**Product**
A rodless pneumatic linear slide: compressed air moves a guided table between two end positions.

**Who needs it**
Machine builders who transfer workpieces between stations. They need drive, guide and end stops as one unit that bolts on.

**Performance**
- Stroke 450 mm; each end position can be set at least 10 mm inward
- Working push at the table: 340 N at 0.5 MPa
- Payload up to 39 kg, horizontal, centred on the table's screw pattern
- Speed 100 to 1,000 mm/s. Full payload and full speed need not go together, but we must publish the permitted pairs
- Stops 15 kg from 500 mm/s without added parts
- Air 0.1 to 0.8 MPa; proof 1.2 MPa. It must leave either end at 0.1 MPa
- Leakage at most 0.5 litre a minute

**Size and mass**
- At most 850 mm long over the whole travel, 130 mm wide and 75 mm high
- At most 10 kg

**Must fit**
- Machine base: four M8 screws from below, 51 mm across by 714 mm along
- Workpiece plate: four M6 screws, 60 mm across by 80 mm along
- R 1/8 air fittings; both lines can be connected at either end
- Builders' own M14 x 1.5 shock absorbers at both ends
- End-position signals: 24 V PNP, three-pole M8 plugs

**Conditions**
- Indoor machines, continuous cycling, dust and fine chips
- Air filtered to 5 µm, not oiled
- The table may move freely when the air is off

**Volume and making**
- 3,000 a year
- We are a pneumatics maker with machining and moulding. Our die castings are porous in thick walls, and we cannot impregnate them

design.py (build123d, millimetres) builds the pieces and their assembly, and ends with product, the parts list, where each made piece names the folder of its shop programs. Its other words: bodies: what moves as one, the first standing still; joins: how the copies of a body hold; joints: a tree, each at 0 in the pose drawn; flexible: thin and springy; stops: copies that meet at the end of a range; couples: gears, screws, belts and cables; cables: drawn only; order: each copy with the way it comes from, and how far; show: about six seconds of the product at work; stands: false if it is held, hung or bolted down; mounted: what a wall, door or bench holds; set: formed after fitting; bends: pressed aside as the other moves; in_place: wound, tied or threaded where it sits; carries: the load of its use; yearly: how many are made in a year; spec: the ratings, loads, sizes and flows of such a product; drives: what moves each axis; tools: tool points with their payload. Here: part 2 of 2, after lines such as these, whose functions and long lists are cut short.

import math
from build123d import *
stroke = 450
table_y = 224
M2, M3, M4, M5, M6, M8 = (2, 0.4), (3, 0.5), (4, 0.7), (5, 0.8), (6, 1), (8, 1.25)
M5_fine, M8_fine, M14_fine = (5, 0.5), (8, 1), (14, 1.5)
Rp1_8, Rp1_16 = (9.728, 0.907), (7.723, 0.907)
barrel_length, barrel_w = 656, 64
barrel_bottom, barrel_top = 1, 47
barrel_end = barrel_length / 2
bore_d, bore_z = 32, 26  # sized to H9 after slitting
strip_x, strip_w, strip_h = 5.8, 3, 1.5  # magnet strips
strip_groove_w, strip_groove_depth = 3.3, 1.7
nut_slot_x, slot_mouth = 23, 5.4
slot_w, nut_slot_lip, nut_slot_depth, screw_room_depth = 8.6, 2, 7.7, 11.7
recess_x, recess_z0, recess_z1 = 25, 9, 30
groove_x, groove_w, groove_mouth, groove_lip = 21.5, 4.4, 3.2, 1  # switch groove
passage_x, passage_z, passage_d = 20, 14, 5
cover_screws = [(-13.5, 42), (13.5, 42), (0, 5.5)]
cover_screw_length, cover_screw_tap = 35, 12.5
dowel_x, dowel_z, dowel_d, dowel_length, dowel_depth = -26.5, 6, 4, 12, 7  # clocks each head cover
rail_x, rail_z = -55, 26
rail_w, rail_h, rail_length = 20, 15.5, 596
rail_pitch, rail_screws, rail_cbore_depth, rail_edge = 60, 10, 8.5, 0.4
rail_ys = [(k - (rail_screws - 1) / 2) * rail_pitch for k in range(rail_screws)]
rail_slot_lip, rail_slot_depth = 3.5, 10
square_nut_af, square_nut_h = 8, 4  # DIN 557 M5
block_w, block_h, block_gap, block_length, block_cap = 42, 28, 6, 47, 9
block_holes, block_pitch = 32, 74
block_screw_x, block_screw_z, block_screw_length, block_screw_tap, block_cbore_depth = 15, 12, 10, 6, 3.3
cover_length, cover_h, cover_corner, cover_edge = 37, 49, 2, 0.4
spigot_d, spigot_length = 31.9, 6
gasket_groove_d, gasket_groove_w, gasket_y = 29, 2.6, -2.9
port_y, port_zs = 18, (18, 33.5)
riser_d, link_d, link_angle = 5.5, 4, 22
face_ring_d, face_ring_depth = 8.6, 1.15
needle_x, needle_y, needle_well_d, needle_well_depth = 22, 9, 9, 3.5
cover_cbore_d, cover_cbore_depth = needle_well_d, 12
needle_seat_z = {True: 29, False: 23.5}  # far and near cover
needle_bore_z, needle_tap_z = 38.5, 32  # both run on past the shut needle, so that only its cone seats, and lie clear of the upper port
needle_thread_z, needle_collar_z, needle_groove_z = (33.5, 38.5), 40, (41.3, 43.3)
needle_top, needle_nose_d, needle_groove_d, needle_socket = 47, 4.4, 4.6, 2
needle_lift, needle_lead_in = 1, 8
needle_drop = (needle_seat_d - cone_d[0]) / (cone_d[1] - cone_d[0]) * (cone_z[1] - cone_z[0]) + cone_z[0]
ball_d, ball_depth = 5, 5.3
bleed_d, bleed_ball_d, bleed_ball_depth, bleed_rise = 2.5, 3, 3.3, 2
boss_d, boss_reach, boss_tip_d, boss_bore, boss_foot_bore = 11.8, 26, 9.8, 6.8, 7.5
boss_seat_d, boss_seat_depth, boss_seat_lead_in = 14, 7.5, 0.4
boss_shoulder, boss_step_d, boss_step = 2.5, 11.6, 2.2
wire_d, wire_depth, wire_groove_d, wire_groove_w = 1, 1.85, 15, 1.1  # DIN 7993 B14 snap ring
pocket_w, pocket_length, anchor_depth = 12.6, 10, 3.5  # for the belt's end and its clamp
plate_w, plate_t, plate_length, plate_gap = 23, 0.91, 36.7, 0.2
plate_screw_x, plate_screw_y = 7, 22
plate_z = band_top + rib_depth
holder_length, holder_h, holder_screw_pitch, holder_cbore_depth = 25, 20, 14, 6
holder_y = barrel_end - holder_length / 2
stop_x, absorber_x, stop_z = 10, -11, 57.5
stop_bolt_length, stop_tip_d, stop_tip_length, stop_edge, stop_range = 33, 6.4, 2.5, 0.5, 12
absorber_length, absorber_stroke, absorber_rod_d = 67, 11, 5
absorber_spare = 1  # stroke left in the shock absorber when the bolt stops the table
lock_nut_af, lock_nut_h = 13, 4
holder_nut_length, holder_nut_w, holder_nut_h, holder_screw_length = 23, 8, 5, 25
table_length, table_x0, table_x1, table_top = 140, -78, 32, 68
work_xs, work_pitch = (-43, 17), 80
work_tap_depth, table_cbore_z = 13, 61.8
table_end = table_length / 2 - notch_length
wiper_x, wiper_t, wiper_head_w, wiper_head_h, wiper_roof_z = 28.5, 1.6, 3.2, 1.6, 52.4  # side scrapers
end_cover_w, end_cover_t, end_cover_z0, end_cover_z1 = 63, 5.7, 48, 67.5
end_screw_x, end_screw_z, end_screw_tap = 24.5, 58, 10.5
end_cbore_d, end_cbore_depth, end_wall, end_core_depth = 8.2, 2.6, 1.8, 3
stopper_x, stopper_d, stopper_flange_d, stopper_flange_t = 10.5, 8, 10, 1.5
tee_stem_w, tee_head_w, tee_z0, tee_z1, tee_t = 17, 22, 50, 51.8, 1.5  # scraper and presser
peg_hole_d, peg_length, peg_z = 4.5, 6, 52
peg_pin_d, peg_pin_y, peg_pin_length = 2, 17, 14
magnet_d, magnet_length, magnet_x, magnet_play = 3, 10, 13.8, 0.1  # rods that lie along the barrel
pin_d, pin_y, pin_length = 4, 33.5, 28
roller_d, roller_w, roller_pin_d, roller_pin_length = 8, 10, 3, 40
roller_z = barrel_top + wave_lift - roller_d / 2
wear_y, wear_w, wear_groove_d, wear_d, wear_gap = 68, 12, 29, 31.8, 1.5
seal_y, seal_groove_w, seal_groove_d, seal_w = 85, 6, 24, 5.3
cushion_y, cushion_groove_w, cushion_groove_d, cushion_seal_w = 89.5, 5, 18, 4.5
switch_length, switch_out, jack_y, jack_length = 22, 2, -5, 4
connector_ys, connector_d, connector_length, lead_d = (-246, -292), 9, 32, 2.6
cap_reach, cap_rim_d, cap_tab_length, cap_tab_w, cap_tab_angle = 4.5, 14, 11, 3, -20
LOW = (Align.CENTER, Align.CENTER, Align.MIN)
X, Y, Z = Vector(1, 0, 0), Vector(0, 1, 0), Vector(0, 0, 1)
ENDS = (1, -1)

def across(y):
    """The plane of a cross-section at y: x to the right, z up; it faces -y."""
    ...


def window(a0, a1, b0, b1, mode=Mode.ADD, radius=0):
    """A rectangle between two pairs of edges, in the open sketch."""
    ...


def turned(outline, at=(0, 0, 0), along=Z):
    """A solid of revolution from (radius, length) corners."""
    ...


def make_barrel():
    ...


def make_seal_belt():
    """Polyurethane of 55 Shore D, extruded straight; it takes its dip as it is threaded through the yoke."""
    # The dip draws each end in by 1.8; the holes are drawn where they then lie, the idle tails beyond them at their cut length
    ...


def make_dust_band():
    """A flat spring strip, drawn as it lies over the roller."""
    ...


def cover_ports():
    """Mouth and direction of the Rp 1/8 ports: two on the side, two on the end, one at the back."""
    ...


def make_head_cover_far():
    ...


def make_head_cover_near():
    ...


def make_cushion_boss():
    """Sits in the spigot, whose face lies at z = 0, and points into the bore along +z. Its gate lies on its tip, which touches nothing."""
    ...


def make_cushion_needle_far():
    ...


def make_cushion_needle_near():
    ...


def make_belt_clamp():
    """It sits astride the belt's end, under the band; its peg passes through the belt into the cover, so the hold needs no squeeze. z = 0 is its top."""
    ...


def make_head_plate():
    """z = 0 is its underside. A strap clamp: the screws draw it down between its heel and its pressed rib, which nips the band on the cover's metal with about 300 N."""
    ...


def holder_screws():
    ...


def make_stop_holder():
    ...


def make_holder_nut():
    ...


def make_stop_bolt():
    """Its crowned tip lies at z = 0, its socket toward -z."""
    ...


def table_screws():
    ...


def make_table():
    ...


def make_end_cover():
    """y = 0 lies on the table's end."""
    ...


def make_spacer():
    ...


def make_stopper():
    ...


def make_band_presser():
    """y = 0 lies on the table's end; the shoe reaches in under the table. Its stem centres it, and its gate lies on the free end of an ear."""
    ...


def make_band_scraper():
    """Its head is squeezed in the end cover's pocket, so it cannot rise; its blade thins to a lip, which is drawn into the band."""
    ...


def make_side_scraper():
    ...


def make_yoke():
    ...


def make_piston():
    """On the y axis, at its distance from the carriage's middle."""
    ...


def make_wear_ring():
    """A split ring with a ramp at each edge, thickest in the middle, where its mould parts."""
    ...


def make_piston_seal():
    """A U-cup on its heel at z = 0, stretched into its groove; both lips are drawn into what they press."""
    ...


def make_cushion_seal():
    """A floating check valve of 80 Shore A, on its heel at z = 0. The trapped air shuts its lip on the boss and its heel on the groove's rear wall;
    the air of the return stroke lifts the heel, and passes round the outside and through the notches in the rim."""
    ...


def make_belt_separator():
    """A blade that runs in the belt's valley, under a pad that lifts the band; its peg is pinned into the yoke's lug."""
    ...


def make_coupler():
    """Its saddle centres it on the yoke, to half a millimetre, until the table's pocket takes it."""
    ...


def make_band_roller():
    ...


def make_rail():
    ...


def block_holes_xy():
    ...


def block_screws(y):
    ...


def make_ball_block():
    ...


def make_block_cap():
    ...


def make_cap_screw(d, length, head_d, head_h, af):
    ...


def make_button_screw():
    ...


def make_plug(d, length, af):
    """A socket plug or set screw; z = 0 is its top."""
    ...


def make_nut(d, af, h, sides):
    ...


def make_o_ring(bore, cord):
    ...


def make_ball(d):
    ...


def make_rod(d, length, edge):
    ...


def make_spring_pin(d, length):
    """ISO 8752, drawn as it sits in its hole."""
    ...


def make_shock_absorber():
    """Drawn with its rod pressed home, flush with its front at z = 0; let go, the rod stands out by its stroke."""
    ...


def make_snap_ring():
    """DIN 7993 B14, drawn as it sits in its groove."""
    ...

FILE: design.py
def make_retaining_ring():
    """A toothed push-in ring; the needle's collar meets it while the thread is still engaged."""
    with BuildPart() as ring:
        with BuildSketch():
            Circle(needle_well_d / 2 + 0.1)
            Circle(2.8, mode=Mode.SUBTRACT)
            with PolarLocations(needle_well_d / 2, 6):
                Circle(0.8, mode=Mode.SUBTRACT)
        extrude(amount=0.4)
    return ring.part


def make_magnet_strip():
    with BuildPart() as strip:
        Box(strip_w, barrel_length, strip_h, align=LOW)
    return strip.part


def make_switch():
    """A potted housing whose foot is jacked against the lips of the switch groove; z = 0 is the groove's floor. It senses at its middle, along the barrel."""
    depth = recess_x - groove_x
    with BuildPart() as switch:
        with BuildSketch(across(0)):
            window(-groove_w / 2 + 0.15, groove_w / 2 - 0.15, 0.3, depth - groove_lip)
            window(-groove_mouth / 2 + 0.1, groove_mouth / 2 - 0.1, 0.3, depth + 0.2)
            window(-groove_w / 2, groove_w / 2, depth + 0.1, depth + switch_out, radius=0.5)
        extrude(amount=switch_length / 2, both=True)
        with Locations((0, jack_y, depth + switch_out)):
            Hole(M2[0] / 2)
    return switch.part


def make_connector():
    """The M8 plug (IEC 61076-2-104) that is moulded onto a switch's lead at z = 0; its three pins, set unevenly, are its key."""
    r, nose, mouth = connector_d / 2, connector_length - 6.5, 2.75
    with BuildPart() as connector:
        add(turned([(0, 0), (2.2, 0), (2.8, 6), (r, 8), (r, nose - 6), (r - 1, nose - 6), (r - 1, nose - 5), (r, nose - 5), (r, nose), (M8_fine[0] / 2, nose),
                    (M8_fine[0] / 2, connector_length), (mouth, connector_length), (mouth, nose), (0, nose)]))
        with Locations((-1.7, 0, nose), (1.7, 0, nose), (0, 1.7, nose)):
            Cylinder(0.5, 5.5, align=LOW)
    return connector.part


def make_dust_cap():
    """Shuts an Rp 1/8 port, whose mouth lies at z = 0, until it is piped."""
    r = Rp1_8[0] / 2
    with BuildPart() as cap:
        add(turned([(0, -4), (r - 0.6, -4), (r, -3.4), (r, 0.3), (r + 0.3, 0.3), (r + 0.5, cap_reach - 0.8), (cap_rim_d / 2, cap_reach - 0.8), (cap_rim_d / 2, cap_reach),
                    (r - 0.4, cap_reach), (r - 1.2, -3), (0, -3)]))
        with Locations((cap_rim_d / 2 - 1, 0, cap_reach)):
            Box(1.6, cap_tab_w, cap_tab_length, align=LOW)
    return cap.part


# ---------------------------------------------------------------- assembly

def stand(at, up=Z, x=None):
    """Puts a part's origin at a point, with its z axis along up."""
    return Plane(at, x_dir=x, z_dir=up).location if x else Plane(at, z_dir=up).location


def on_cover(way, at, up=Z, x=None):
    """The same for a point of the far (1) or near (-1) head cover."""
    at, up = Vector(at), Vector(up)
    return stand((at.X, way * (barrel_end + at.Y), at.Z), (up.X, way * up.Y, up.Z), x)


def on_table(way, at=(0, 0, 0), up=Z, x=X):
    """The same for the far (1) or near (-1) half of the carriage, which is the far half turned round."""
    return Location((0, table_y, 0), (0, 0, 0 if way > 0 else 180)) * stand(at, up, x)


stop_y = stroke / 2 + table_length / 2
groove_ys = (stroke / 2, -stroke / 2)
plug_x, plug_z = recess_x + connector_d / 2, recess_z0 + connector_d / 2

if __name__ == "__main__":
    m5 = {length: make_cap_screw(5, length, 8.5, 5, 4) for length in (14, 16, holder_screw_length, cover_screw_length)}
    plate_screw, button_screw = make_cap_screw(3, 5, 5.2, 1.3, 2), make_button_screw()
    port_plug, sole_plug = make_plug(Rp1_8[0], 6, 5), make_plug(Rp1_16[0], 5.5, 4)
    jack, block_screw = make_plug(M2[0], jack_length, 0.9), make_cap_screw(3, block_screw_length, 5.5, 3, 2.5)
    square_nut, lock_nut = make_nut(5, square_nut_af, square_nut_h, 4), make_nut(8, lock_nut_af, lock_nut_h, 6)
    strip, block, block_end, switch = make_magnet_strip(), make_ball_block(), make_block_cap(), make_switch()
    boss, snap_ring, retainer, clamp, plate = make_cushion_boss(), make_snap_ring(), make_retaining_ring(), make_belt_clamp(), make_head_plate()
    gasket, face_ring, boss_ring, needle_ring = make_o_ring(28.5, 2), make_o_ring(5.5, 1.5), make_o_ring(11.5, 1.5), make_o_ring(4.5, 1.5)
    holder, holder_nut, stop_bolt, ball = make_stop_holder(), make_holder_nut(), make_stop_bolt(), make_ball(ball_d)
    absorber = make_shock_absorber()
    end_cover, spacer, stopper, presser, scraper = make_end_cover(), make_spacer(), make_stopper(), make_band_presser(), make_band_scraper()
    wiper, piston, wear_ring, piston_seal, cushion_seal = make_side_scraper(), make_piston(), make_wear_ring(), make_piston_seal(), make_cushion_seal()
    separator, magnet = make_belt_separator(), make_rod(magnet_d, magnet_length, 0.2)
    dowel, connector = make_rod(dowel_d, dowel_length, 0.4), make_connector()
    spring_pin, peg_pin = make_spring_pin(pin_d, pin_length), make_spring_pin(peg_pin_d, peg_pin_length)

    ends = [Location((0, way * barrel_end, 0), (0, 0, 0 if way > 0 else 180)) for way in ENDS]
    # The far cover's upper port and the near cover's lower port are in use.
    plugged = [(way, Vector(at) + along * 0.5, -along) for way in ENDS for k, (at, along) in enumerate(cover_ports()) if k != (way > 0)]
    blocks = [table_y + way * block_pitch / 2 for way in ENDS]
    block_ends = [stand((rail_x, y + way * block_length / 2, rail_z), Z, X * way) for y in blocks for way in ENDS]
    in_groove = [stand((groove_x, y, bore_z), X, Z) for y in groove_ys]
    tab = math.radians(cap_tab_angle)

    assembly = Compound(children=[
        Location() * make_barrel(),  # Barrel-1
        *[Location((way * strip_x, 0, barrel_top - strip_groove_depth)) * strip for way in ENDS],  # Magnet strip
        Location() * make_seal_belt(),  # Seal belt-1
        Location() * make_dust_band(),  # Dust band-1
        Location((rail_x, 0, rail_z)) * make_rail(),  # Rail-1
        *[Location((rail_x, y, rail_z + rail_h - rail_cbore_depth)) * m5[16] for y in rail_ys],  # Rail screw
        *[Location((rail_x, y, rail_z - rail_slot_lip - square_nut_h)) * square_nut for y in rail_ys],  # Square nut
        *[on_cover(way, (dowel_x, -dowel_depth, dowel_z), Y) * dowel for way in ENDS],  # Dowel
        Location((0, barrel_end, 0)) * make_head_cover_far(),  # Head cover far-1
        Location((0, -barrel_end, 0)) * make_head_cover_near(),  # Head cover near-1
        *[on_cover(way, (x, cover_length - cover_cbore_depth, z), Y) * m5[cover_screw_length] for way in ENDS for x, z in cover_screws],  # Cover screw
        *[on_cover(way, (0, gasket_y, bore_z), Y) * gasket for way in ENDS],  # Barrel gasket
        *[on_cover(way, (x * passage_x, face_ring_depth / 2, passage_z), Y) * face_ring for way in ENDS for x in ENDS],  # Passage O-ring
        *[on_cover(way, (0, -spigot_length, bore_z), -Y) * boss for way in ENDS],  # Cushion boss
        *[on_cover(way, (0, boss_seat_depth - spigot_length - boss_step / 2, bore_z), Y) * boss_ring for way in ENDS],  # Boss O-ring
        *[on_cover(way, (0, wire_depth - spigot_length, bore_z), Y, Z) * snap_ring for way in ENDS],  # Snap ring
        on_cover(1, (needle_x, needle_y, needle_seat_z[True])) * make_cushion_needle_far(),  # Cushion needle far-1
        on_cover(-1, (needle_x, needle_y, needle_seat_z[False])) * make_cushion_needle_near(),  # Cushion needle near-1
        *[on_cover(way, (needle_x, needle_y, sum(needle_groove_z) / 2)) * needle_ring for way in ENDS],  # Needle O-ring
        *[on_cover(way, (needle_x, needle_y, cover_h - needle_well_depth)) * retainer for way in ENDS],  # Retaining ring
        *[on_cover(way, ((barrel_w - ball_d) / 2 - 0.2, needle_y, bore_z)) * ball for way in ENDS],  # Sealing ball
        on_cover(1, (needle_x, bleed_ball_d / 2 + 0.2, needle_seat_z[True] + bleed_rise)) * make_ball(bleed_ball_d),  # Bleed ball-1
        *[on_cover(*place) * port_plug for place in plugged],  # Port plug
        *[on_cover(way, (x * passage_x, port_y, 0.5), -Z) * sole_plug for way in ENDS for x in ENDS],  # Sole plug
        on_cover(-1, cover_ports()[0][0], X, (0, math.cos(tab), math.sin(tab))) * make_dust_cap(),  # Dust cap-1
        *[end * Location((0, pocket_length / 2, barrel_top)) * clamp for end in ends],  # Belt clamp
        *[end * Location((0, 0, plate_z)) * plate for end in ends],  # Head plate
        *[end * Location((x * plate_screw_x, plate_screw_y, plate_z + plate_t)) * plate_screw for end in ends for x in ENDS],  # Plate screw
        *[Location((0, way * holder_y, 0)) * holder for way in ENDS],  # Stop holder
        *[Location((x * nut_slot_x, way * holder_y, barrel_top - nut_slot_lip)) * holder_nut for way in ENDS for x in ENDS],  # Holder nut
        *[Location((x, way * holder_y + y, barrel_top + holder_h - holder_cbore_depth)) * m5[holder_screw_length] for way in ENDS for x, y in holder_screws()],  # Holder screw
        *[stand((stop_x, way * stop_y, stop_z), -Y * way, X) * stop_bolt for way in ENDS],  # Stop bolt
        *[stand((absorber_x, way * (stop_y + absorber_spare), stop_z), -Y * way, X) * absorber for way in ENDS],  # Shock absorber
        *[stand((stop_x, way * (barrel_end - holder_length), stop_z), -Y * way, X) * lock_nut for way in ENDS],  # Lock nut
        *[place * switch for place in in_groove],  # Switch
        *[stand((plug_x, y, plug_z), -Y, X) * connector for y in connector_ys],  # Sensor plug
        *[place * Location((0, jack_y, jack_length)) * jack for place in in_groove],  # Set screw
        *[Location((rail_x, y, rail_z)) * block for y in blocks],  # Ball block
        *[place * block_end for place in block_ends],  # Block cap
        *[place * stand(at, Y) * block_screw for place in block_ends for at in block_screws(block_cap - block_cbore_depth)],  # Block screw
        on_table(1) * make_table(),  # Table-1
        *[on_table(1, (x, y, table_cbore_z)) * m5[14] for x, y in table_screws()],  # Table screw
        *[on_table(way, (wiper_x, 0, 0)) * wiper for way in ENDS],  # Side scraper
        *[on_table(way, (0, table_end, 0)) * end_cover for way in ENDS],  # End cover
        *[on_table(way, (0, table_end, 0)) * presser for way in ENDS],  # Band presser
        *[on_table(way, (0, table_end + tee_t, 0)) * scraper for way in ENDS],  # Band scraper
        *[on_table(way, (x * way * stopper_x, table_end, end_screw_z), Y) * stopper for way in ENDS for x in ENDS],  # Stopper
        *[on_table(way, (x * end_screw_x, table_end, end_screw_z), Y) * spacer for way in ENDS for x in ENDS],  # Spacer
        *[on_table(way, (x * end_screw_x, table_end + end_cover_t - end_cbore_depth, end_screw_z), Y) * button_screw for way in ENDS for x in ENDS],  # End cover screw
        on_table(1) * make_yoke(),  # Yoke-1
        *[on_table(1, (way * magnet_x, -magnet_length / 2, bore_z), Y) * magnet for way in ENDS],  # Sensor magnet
        *[on_table(way) * separator for way in ENDS],  # Belt separator
        *[on_table(way, (0, peg_pin_y, peg_z), X, Z) * peg_pin for way in ENDS],  # Separator pin
        *[on_table(way, (0, 0, bore_z)) * piston for way in ENDS],  # Piston
        *[on_table(way, (0, pin_y, bore_z), X, Z) * spring_pin for way in ENDS],  # Spring pin
        *[on_table(way, (0, wear_y + 0.1, bore_z), Y) * wear_ring for way in ENDS],  # Wear ring
        *[on_table(way, (0, seal_y, bore_z), Y) * piston_seal for way in ENDS],  # Piston seal
        *[on_table(way, (0, cushion_y, bore_z), Y) * cushion_seal for way in ENDS],  # Cushion seal
        on_table(1) * make_coupler(),  # Coupler-1
        on_table(1, (-roller_pin_length / 2, 0, roller_z), X, Y) * make_rod(roller_pin_d, roller_pin_length, 0.3),  # Roller pin-1
        on_table(1, (0, 0, roller_z), X, Y) * make_band_roller(),  # Band roller-1
    ])


SIDE = {1: "far", -1: "near"}
needle_range = [round(360 * rise / M5_fine[1]) for rise in (-needle_drop, needle_lift)]


def copies(name, count, first=1):
    return [f"{name}-{k}" for k in range(first, first + count)]


def thread(size, male, start, end):
    return {"male": male, "d": size[0], "pitch": size[1], "from": list(start), "to": list(end)}


def needle_thread(way):
    return [thread(M5_fine, False, *[(needle_x, way * needle_y, z) for z in (needle_bore_z, needle_tap_z)])]


def put(names, way, travel):
    return {"put": [names] if isinstance(names, str) else names, "from": list(way), "travel": travel}


def cover_steps(k, way):
    """A head cover is fitted out on the bench, then goes on under the belt's end, onto its dowel, and is screwed to the barrel.
    The boss's greased O-ring is laid in its seat first, so that it passes the snap ring's groove unsqueezed."""
    name, out = f"Head cover {SIDE[way]}-1", Y * way
    plugs = copies("Port plug", 4, 4 * k - 3)
    return [
        {"group": f"needle {k}", "steps": [{"put": [f"Cushion needle {SIDE[way]}-1"]}, put(f"Needle O-ring-{k}", Z, 12)]},
        {"group": f"cover {k}", "steps": [
            {"put": [name]}, put(f"Sealing ball-{k}", X, 8), *([put("Bleed ball-1", -out, 6)] if way > 0 else []),
            put(plugs[0], X, 10), put(plugs[1:3], out, 10), put(plugs[3], -X, 10), put(copies("Sole plug", 2, 2 * k - 1), -Z, 10),
            put(f"@needle {k}", Z, 32), put(f"Retaining ring-{k}", Z, 12), put(f"Boss O-ring-{k}", -out, 14), put(f"Cushion boss-{k}", -out, 14),
            {"put": [f"Snap ring-{k}"], "in_place": "opened"},
            put(f"Barrel gasket-{k}", -out, 35), put(copies("Passage O-ring", 2, 2 * k - 1), -out, 5)]},
        put(f"@cover {k}", out, 45), put(copies("Cover screw", 3, 3 * k - 2), out, 50)]


def piston_steps(k, way):
    return {"group": f"piston {k}", "steps": [{"put": [f"Piston-{k}"]}, put(f"Wear ring-{k}", -Y * way, 56),
                                              put(f"Piston seal-{k}", Y * way, 15), put(f"Cushion seal-{k}", Y * way, 10)]}


def end_cover_steps(k, way):
    out = Y * way
    return [{"group": f"end cover {k}", "steps": [
        {"put": [f"End cover-{k}"]}, put(copies("Stopper", 2, 2 * k - 1), -out, 8), put(copies("Spacer", 2, 2 * k - 1), -out, 6),
        put(f"Band scraper-{k}", -out, 6), put(f"Band presser-{k}", -out, 6)]},
        put(f"@end cover {k}", out, 12), put(copies("End cover screw", 2, 2 * k - 1), out, 18)]


def stop_steps(k, way):
    return [{"group": f"stop {k}", "steps": [{"put": [f"Stop holder-{k}"]}, put(f"Shock absorber-{k}", Y * way, 36),
                                             put(f"Stop bolt-{k}", Y * way, 36), put(f"Lock nut-{k}", -Y * way, 12)]},
            put(f"@stop {k}", Z, 30), put(copies("Holder screw", 4, 4 * k - 3), Z, 35)]


def both_ends(steps):
    return [*steps(1, 1), *steps(2, -1)]


def groove_step(name, y):
    """In at the gap in the groove's lips, then along the groove."""
    return {"put": [name], "path": [[0, -y, 0], [14, 0, 0]]}


def needle_joint(k, way):
    """From shut on its seat to open against its retaining ring; the squeezed O-ring keeps the setting."""
    name = f"needle {SIDE[way]}"
    return {"name": name, "type": "screw", "pitch": M5_fine[1], "on": "frame", "moves": name, "at": [needle_x, way * (barrel_end + needle_y), needle_top],
            "axis": [0, 0, 1], "range": needle_range, "holds_by": [f"Needle O-ring-{k}", f"Head cover {SIDE[way]}-1"]}


def stop_joint(k, way):
    """Screwed in, the bolt shortens the stroke; its lock nut is then drawn up to the holder again."""
    name = f"stop bolt {SIDE[way]}"
    return {"name": name, "type": "screw", "pitch": M8_fine[1], "on": "frame", "moves": name, "at": [stop_x, way * stop_y, stop_z],
            "axis": [0, -way, 0], "range": [0, 360 * stop_range / M8_fine[1]], "after": {"stroke": -stop_range} if way > 0 else {},
            "holds_by": [f"Lock nut-{k}", f"Stop holder-{k}"]}


def lead(*points):
    return {"d": lead_d, "finish": "dark grey plastic", "through": [["frame", list(point), [0, -1, 0]] for point in points]}


guide = "linear ball guide size 20, rail 596 long with two blocks 42 x 28"
lead_x, lead_out = groove_x + 1.5, recess_x + 1.8
near_switch = -stroke / 2
grey = "#808675"

product = {
    "name": "Rodless pneumatic slide with ball rail, bore 32, stroke 450",
    "yearly": 3000,
    "pieces": {
        "Barrel": {"folder": "barrel", "material": "aluminium 6063-T6", "finish": "anodised aluminium"},
        # Each cover is proved at 1.2 MPa once it is fitted out.
        "Head cover far": {"folder": "head_cover_far", "material": "aluminium 6061-T6", "finish": f"{grey} paint", "threads": needle_thread(1)},
        "Head cover near": {"folder": "head_cover_near", "material": "aluminium 6061-T6", "finish": f"{grey} paint", "threads": needle_thread(-1)},
        "Seal belt": {"folder": "seal_belt", "material": "TPU", "finish": "#2f5fb0 plastic", "flexible": True, "set": True},
        "Dust band": {"folder": "dust_band", "material": "stainless spring steel 301", "finish": "stainless steel", "flexible": True},
        "Belt clamp": {"folder": "belt_clamp", "material": "acetal (POM)", "finish": "black plastic"},
        "Head plate": {"folder": "head_plate", "material": "stainless steel 304", "finish": "stainless steel"},
        "Cushion boss": {"folder": "cushion_boss", "material": "acetal (POM)", "finish": "white plastic"},
        **{f"Cushion needle {side}": {"folder": f"cushion_needle_{side}", "material": "free-cutting steel 11SMnPb30", "finish": "nickel",
                                      "threads": [thread(M5_fine, True, *[(0, 0, z - needle_seat_z[way > 0]) for z in needle_thread_z])]} for way, side in SIDE.items()},
        "Stop holder": {"folder": "stop_holder", "material": "aluminium 6063-T6", "finish": "anodised aluminium",
                        "threads": [thread(M8_fine, False, (stop_x, -holder_length / 2, stop_z), (stop_x, holder_length / 2, stop_z)),
                                    thread(M14_fine, False, (absorber_x, -holder_length / 2, stop_z), (absorber_x, holder_length / 2, stop_z))]},
        "Holder nut": {"folder": "holder_nut", "material": "mild steel S235", "finish": "zinc steel"},
        "Stop bolt": {"folder": "stop_bolt", "material": "alloy steel 42CrMo4", "finish": "nickel",
                      "threads": [thread(M8_fine, True, (0, 0, -stop_tip_length), (0, 0, -stop_bolt_length))]},
        "Table": {"folder": "table", "material": "aluminium 6063-T6", "finish": "anodised aluminium"},
        "End cover": {"folder": "end_cover", "material": "PBT-GF30", "finish": "#a3a393 plastic"},
        "Spacer": {"folder": "spacer", "material": "stainless steel 303", "finish": "stainless steel"},
        "Stopper": {"folder": "stopper", "material": "bolt steel 23MnB4", "finish": "nickel"},
        "Band presser": {"folder": "band_presser", "material": "acetal (POM)", "finish": "white plastic"},
        "Band scraper": {"folder": "band_scraper", "material": "rubber NBR", "finish": "black rubber"},
        "Side scraper": {"folder": "side_scraper", "material": "TPU", "finish": "grey plastic"},
        "Yoke": {"folder": "yoke", "material": "aluminium A380", "finish": "aluminium"},
        "Piston": {"folder": "piston", "material": "aluminium 6061-T6", "finish": "aluminium"},
        "Wear ring": {"folder": "wear_ring", "material": "acetal (POM)", "finish": "black plastic", "flexible": True},
        "Piston seal": {"folder": "piston_seal", "material": "rubber NBR", "finish": "black rubber"},
        "Cushion seal": {"folder": "cushion_seal", "material": "rubber NBR", "finish": "black rubber"},
        "Belt separator": {"folder": "belt_separator", "material": "acetal (POM)", "finish": "white plastic"},
        "Coupler": {"folder": "coupler", "material": "steel C45", "finish": "blackened steel"},
        "Band roller": {"folder": "band_roller", "material": "acetal (POM)", "finish": "white plastic"},
        "Rail": {"bought": guide, "material": "hardened steel", "finish": "steel", "grams": 1250},
        "Ball block": {"bought": guide, "material": "hardened steel", "finish": "steel", "grams": 230,
                       "threads": [thread(M5, False, (x, y, block_h), (x, y, block_h - 8)) for x, y in block_holes_xy()]
                       + [thread(M3, False, at, Vector(at) - Y * way * block_screw_tap) for way in ENDS for at in block_screws(way * block_length / 2)]},
        "Block cap": {"bought": guide, "material": "acetal (POM)", "finish": "black plastic", "grams": 9},
        "Block screw": {"bought": guide, "material": "steel", "finish": "blackened steel", "threads": [thread(M3, True, (0, 0, 0), (0, 0, -block_screw_length))]},
        "Magnet strip": {"bought": "flexible magnet strip 3 x 1.5, 656 long", "material": "rubber", "finish": "black rubber", "grams": 11},
        # Magnetised along its length: about 5 mT along the barrel at a switch opposite it, and side lobes under 1.5 mT, against a threshold of 2.8.
        "Sensor magnet": {"bought": f"MAGNET {magnet_d}x{magnet_length}"},
        "Dowel": {"bought": f"ISO2338 {dowel_d}x{dowel_length}"},
        # Rail screws take 3 N m; they and the table, end cover and plate screws go in with threadlocker, which no join names
        "Rail screw": {"bought": "ISO4762 M5x16", "finish": "zinc steel"},
        "Cover screw": {"bought": f"ISO4762 M5x{cover_screw_length}", "finish": "zinc steel"},
        "Holder screw": {"bought": f"ISO4762 M5x{holder_screw_length}", "finish": "zinc steel"},
        "Table screw": {"bought": "ISO4762 M5x14", "finish": "zinc steel"},
        "End cover screw": {"bought": "ISO7380 M4x12", "finish": "zinc steel"},
        "Set screw": {"bought": f"ISO4026 M2x{jack_length}"},
        "Lock nut": {"bought": "ISO4035 M8x1", "finish": "nickel"},
        "Shock absorber": {"bought": f"shock absorber M14 x 1.5, stroke {absorber_stroke}, body {absorber_length} long, at least 14 J a stop",
                           "material": "steel", "finish": "blackened steel", "grams": 65,
                           "threads": [thread(M14_fine, True, (0, 0, -1), (0, 0, -absorber_length))]},
        "Roller pin": {"bought": f"ISO2338 {roller_pin_d}x{roller_pin_length}"},
        "Plate screw": {"bought": "thin head socket screw M3 x 5", "material": "steel", "finish": "nickel", "threads": [thread(M3, True, (0, 0, 0), (0, 0, -5))]},
        "Square nut": {"bought": "square nut DIN 557 M5", "material": "steel", "finish": "zinc steel", "threads": [thread(M5, False, (0, 0, 0), (0, 0, square_nut_h))]},
        "Spring pin": {"bought": "slotted spring pin ISO 8752 4 x 28", "material": "spring steel", "finish": "blackened steel"},
        "Separator pin": {"bought": "slotted spring pin ISO 8752 2 x 14", "material": "spring steel", "finish": "blackened steel"},
        "Snap ring": {"bought": "round wire snap ring DIN 7993 B14", "material": "spring steel", "finish": "blackened steel", "flexible": True},
        "Retaining ring": {"bought": "push-in retaining ring for a 9 bore", "material": "spring steel", "finish": "blackened steel", "flexible": True},
        "Port plug": {"bought": "socket taper plug R 1/8, with sealant", "material": "steel", "finish": "zinc steel", "threads": [thread(Rp1_8, True, (0, 0, 0), (0, 0, -6))]},
        "Sole plug": {"bought": "socket taper plug R 1/16, with sealant", "material": "steel", "finish": "zinc steel", "threads": [thread(Rp1_16, True, (0, 0, 0), (0, 0, -5.5))]},
        "Dust cap": {"bought": "port dust cap R 1/8 with pull tab", "material": "LDPE", "finish": "#0a3fd6 plastic", "threads": [thread(Rp1_8, True, (0, 0, 0), (0, 0, -4))]},
        "Sealing ball": {"bought": f"BALL {ball_d}"},
        "Bleed ball": {"bought": f"BALL {bleed_ball_d}"},
        "Barrel gasket": {"bought": "ORING 28.5x2", "material": "rubber NBR"},
        "Passage O-ring": {"bought": "ORING 5.5x1.5", "material": "rubber NBR"},
        "Boss O-ring": {"bought": "ORING 11.5x1.5", "material": "rubber NBR"},
        "Needle O-ring": {"bought": "ORING 4.5x1.5", "material": "rubber NBR"},
        "Switch": {"bought": "magnetic cylinder sensor, three-wire PNP, 24 V 40 mA", "material": "PBT-GF30", "finish": "black plastic", "grams": 3,
                   "threads": [thread(M2, False, (0, jack_y, 0.3), (0, jack_y, 5))]},
        "Sensor plug": {"bought": "three-pole M8 plug on the sensor's own lead, 24 V DC supply", "material": "PBT-GF30", "finish": "grey plastic", "grams": 5},
    },
    "bodies": {
        "frame": ["Barrel-1"],
        "carriage": ["Table-1", "Yoke-1", "Coupler-1", "Roller pin-1", *copies("Table screw", 8), *copies("Block screw", 8),
                     *[c for name in ("Block cap", "Stopper", "Spacer", "End cover screw") for c in copies(name, 4)],
                     *[c for name in ("Ball block", "Side scraper", "End cover", "Band presser", "Band scraper", "Sensor magnet", "Belt separator",
                                      "Separator pin", "Piston", "Spring pin", "Wear ring", "Piston seal", "Cushion seal") for c in copies(name, 2)]],
        "roller": ["Band roller-1"],
        **{f"needle {SIDE[way]}": [f"Cushion needle {SIDE[way]}-1", f"Needle O-ring-{k}"] for k, way in enumerate(ENDS, 1)},
        **{f"stop bolt {SIDE[way]}": [f"Stop bolt-{k}", f"Lock nut-{k}"] for k, way in enumerate(ENDS, 1)},
    },
    "joins": [
        ["Bleed ball-1", "Head cover far-1", "press"],
        *[[f"{name}-{k}", cover, "press"] for k, cover in ((1, "Head cover far-1"), (2, "Head cover near-1")) for name in ("Sealing ball", "Retaining ring")],
        *[[f"Snap ring-{k}", f"Head cover {SIDE[way]}-1", "snap"] for k, way in enumerate(ENDS, 1)],
        # A piston seal is stretched onto the floor of its groove
        *[[f"{a}-{k}", b, how] for k in (1, 2) for a, b, how in (
            ("Magnet strip", "Barrel-1", "glue"), ("Piston seal", f"Piston-{k}", "press"), ("Spring pin", "Yoke-1", "press"), ("Spring pin", f"Piston-{k}", "press"),
            ("Separator pin", "Yoke-1", "press"), ("Sensor magnet", "Yoke-1", "glue"), ("Dowel", "Barrel-1", "press"), ("Sensor plug", "Barrel-1", "rests"))],
    ],
    "joints": [
        {"name": "stroke", "type": "slide", "on": "frame", "moves": "carriage", "at": [rail_x, table_y, rail_z + rail_h], "axis": [0, 1, 0],
         "range": [-stroke / 2 - table_y, stroke / 2 - table_y]},
        {"name": "band roller", "type": "hinge", "on": "carriage", "moves": "roller", "at": [0, table_y, roller_z], "axis": [1, 0, 0]},
        *[joint(k, way) for joint in (needle_joint, stop_joint) for k, way in enumerate(ENDS, 1)],
    ],
    "couples": [{"follows": "band roller", "drive": "stroke", "between": ["Band roller-1", "Dust band-1"], "friction": True}],
    "stops": [{"joint": "stroke", "at": stroke / 2 - table_y, "between": ["Stopper-1", "Stop bolt-1"]},
              {"joint": "stroke", "at": -stroke / 2 - table_y, "between": ["Stopper-3", "Stop bolt-2"]},
              *[{"joint": f"needle {SIDE[way]}", "at": at, "between": [f"Cushion needle {SIDE[way]}-1", other]}
                for k, way in enumerate(ENDS, 1) for at, other in zip(needle_range, (f"Head cover {SIDE[way]}-1", f"Retaining ring-{k}"))]],
    "bends": [
        # Band and belt stand still; these pieces lift, part and lay them back as the carriage passes.
        ["Dust band-1", "Band roller-1"],
        *[["Dust band-1", c] for name in ("Belt separator", "Band presser", "Band scraper") for c in copies(name, 2)],
        *[["Seal belt-1", c] for name in ("Belt separator", "Piston", "Wear ring", "Piston seal") for c in copies(name, 2)],
        *[["Dust band-1", c] for c in ("Yoke-1", "Coupler-1", "Roller pin-1", "Table-1", *copies("End cover", 2), *copies("Stopper", 4), *copies("Separator pin", 2))],
        *[["Seal belt-1", c] for c in ("Yoke-1", *copies("Cushion seal", 2))]],
    # 804 mm2 of piston: 402 N at 0.5 MPa, 643 N at 0.8 MPa.
    # The greatest load and the greatest speed don't hold together. Each air cushion (19 long, 2.4 cm3 of dead room) takes 3 J within the 1.2 MPa of proof:
    # 39 kg at 380 mm/s, 15 kg at 600, 4.5 kg at 1000. With a stop bolt screwed in, 200 mm/s is the cushion's limit. Beyond that, the shock absorber is screwed in as far as the bolt.
    "drives": [{"joint": "stroke", "by": ["Barrel-1", "Piston-1"], "rated": 402, "peak": 643, "speed": 1000, "brake": False}],
    "tools": [{"on": "Table-1", "at": [sum(work_xs) / 2, table_y, table_top], "payload_kg": 39}],
    # Air, 0.1 to 0.8 MPa, from the host's five-port valve: line A at the near cover's lower port, line B at the far cover's upper port.
    # 24 V DC, 40 mA a switch, from the host's controller. Each switch has its own three-core lead and M8 plug: pin 1 plus, pin 3 minus, pin 4 its signal.
    # The plugs lie loose in the barrel's recess and are lifted out to be coupled. The host's stop circuit dumps the air.
    "cables": [
        lead((lead_x, (stroke - switch_length) / 2, bore_z), (lead_x, near_switch + 100, bore_z), (lead_out, near_switch + 60, bore_z),
             (plug_x, near_switch + 10, plug_z), (plug_x, connector_ys[0], plug_z)),
        lead((lead_x, near_switch - switch_length / 2, bore_z), (lead_out, near_switch - 35, bore_z - 1), (plug_x, connector_ys[1], plug_z)),
    ],

    # Bore, belt, seals, wear rings, scrapers and both faces of the band go in with lithium soap grease, grade 1 or 2.
    "order": [
        {"put": ["Barrel-1"]},
        put(copies("Magnet strip", 2), Z, 5), put("Dowel-1", Y, 10), put("Dowel-2", -Y, 10),
        put(copies("Holder nut", 2), Y, 28), put(copies("Holder nut", 2, 3), -Y, 28),
        # The nuts are started on their screws in the rail and carried into the slot by it; then the screws are tightened.
        {"group": "rail", "steps": [{"put": ["Rail-1"]}, put(copies("Rail screw", rail_screws), Z, 30), put(copies("Square nut", rail_screws), -Z, 10)]},
        put("@rail", -Y, 630),
        put(["Ball block-1", "Ball block-2", *copies("Block cap", 4), *copies("Block screw", 8)], Y, 150),
        piston_steps(1, 1), piston_steps(2, -1),
        # On the bench the belt goes through the open yoke, and the pistons go on under it; all enter the barrel together, drawn by the belt's long end.
        {"group": "piston", "steps": [
            {"put": ["Yoke-1"]}, put("Sensor magnet-1", X, 6), put("Sensor magnet-2", -X, 6),
            put("Belt separator-1", Y, 30), put("Belt separator-2", -Y, 30), put(copies("Separator pin", 2), X, 18),
            {"put": ["Seal belt-1"], "in_place": "threaded"},
            *[{"put": [f"@piston {k}"], "path": [[0, way * 20, 0], [0, 0, -40]]} for k, way in enumerate(ENDS, 1)], put(copies("Spring pin", 2), X, 32)]},
        put("@piston", Y, 670),
        *both_ends(cover_steps),
        put("Coupler-1", Z, 12),
        {"group": "roller", "steps": [{"put": ["Roller pin-1"]}, put("Band roller-1", X, 28)]},
        put("@roller", Z, 12),
        put(copies("Belt clamp", 2), Z, 10), put("Dust band-1", Z, 20),
        {"group": "table", "steps": [{"put": ["Table-1"]}, put(copies("Side scraper", 2), Y, 135)]},
        put("@table", Z, 25), put(copies("Table screw", 8), Z, 25),
        *both_ends(end_cover_steps),
        put(copies("Head plate", 2), Z, 12), put(copies("Plate screw", 4), Z, 10),
        *both_ends(stop_steps),
        groove_step("Switch-2", groove_ys[1]), groove_step("Switch-1", groove_ys[0]),
        put(copies("Set screw", 2), X, 14), put(copies("Sensor plug", 2), X, 12),
        put("Dust cap-1", X, 8),
    ],
    "show": [
        {"move": {"stroke": -stroke / 2 - table_y}, "seconds": 1.5}, {"move": {"stroke": stroke / 2 - table_y}, "seconds": 1.5},
        {"move": {"stroke": -stroke / 2 - table_y}, "seconds": 1.5}, {"move": {"stroke": 0}, "seconds": 1.5},
    ],
    "stands": False,
    "mounted": ["Head cover far-1", "Head cover near-1"],
    "carries": [{"on": ["Table-1"], "newtons": 383}],
    "spec": {
        "grams": 8550, "size": [730, None, 68], "volts": 24,
        "mates": [["Table-1", "M6"], ["Head cover far-1", "M8"], ["Head cover near-1", "M8"]],
        "work": [{"drive": "stroke", "by": "fluid", "out": "stroke", "travel": stroke, "newtons": 340, "rated": 402}],
        "loads": [{"in": name, "bar": 8} for name in ("Barrel-1", "Head cover far-1", "Head cover near-1")],
        "flows": [{"of": "air", "bar": 8, "bore": link_d, "in": [barrel_w / 2 - 6, way * (barrel_end + port_y), port_zs[way > 0]],
                   "out": [0, way * (barrel_end - spigot_length - boss_reach - 1), bore_z]} for way in ENDS],
    },
}
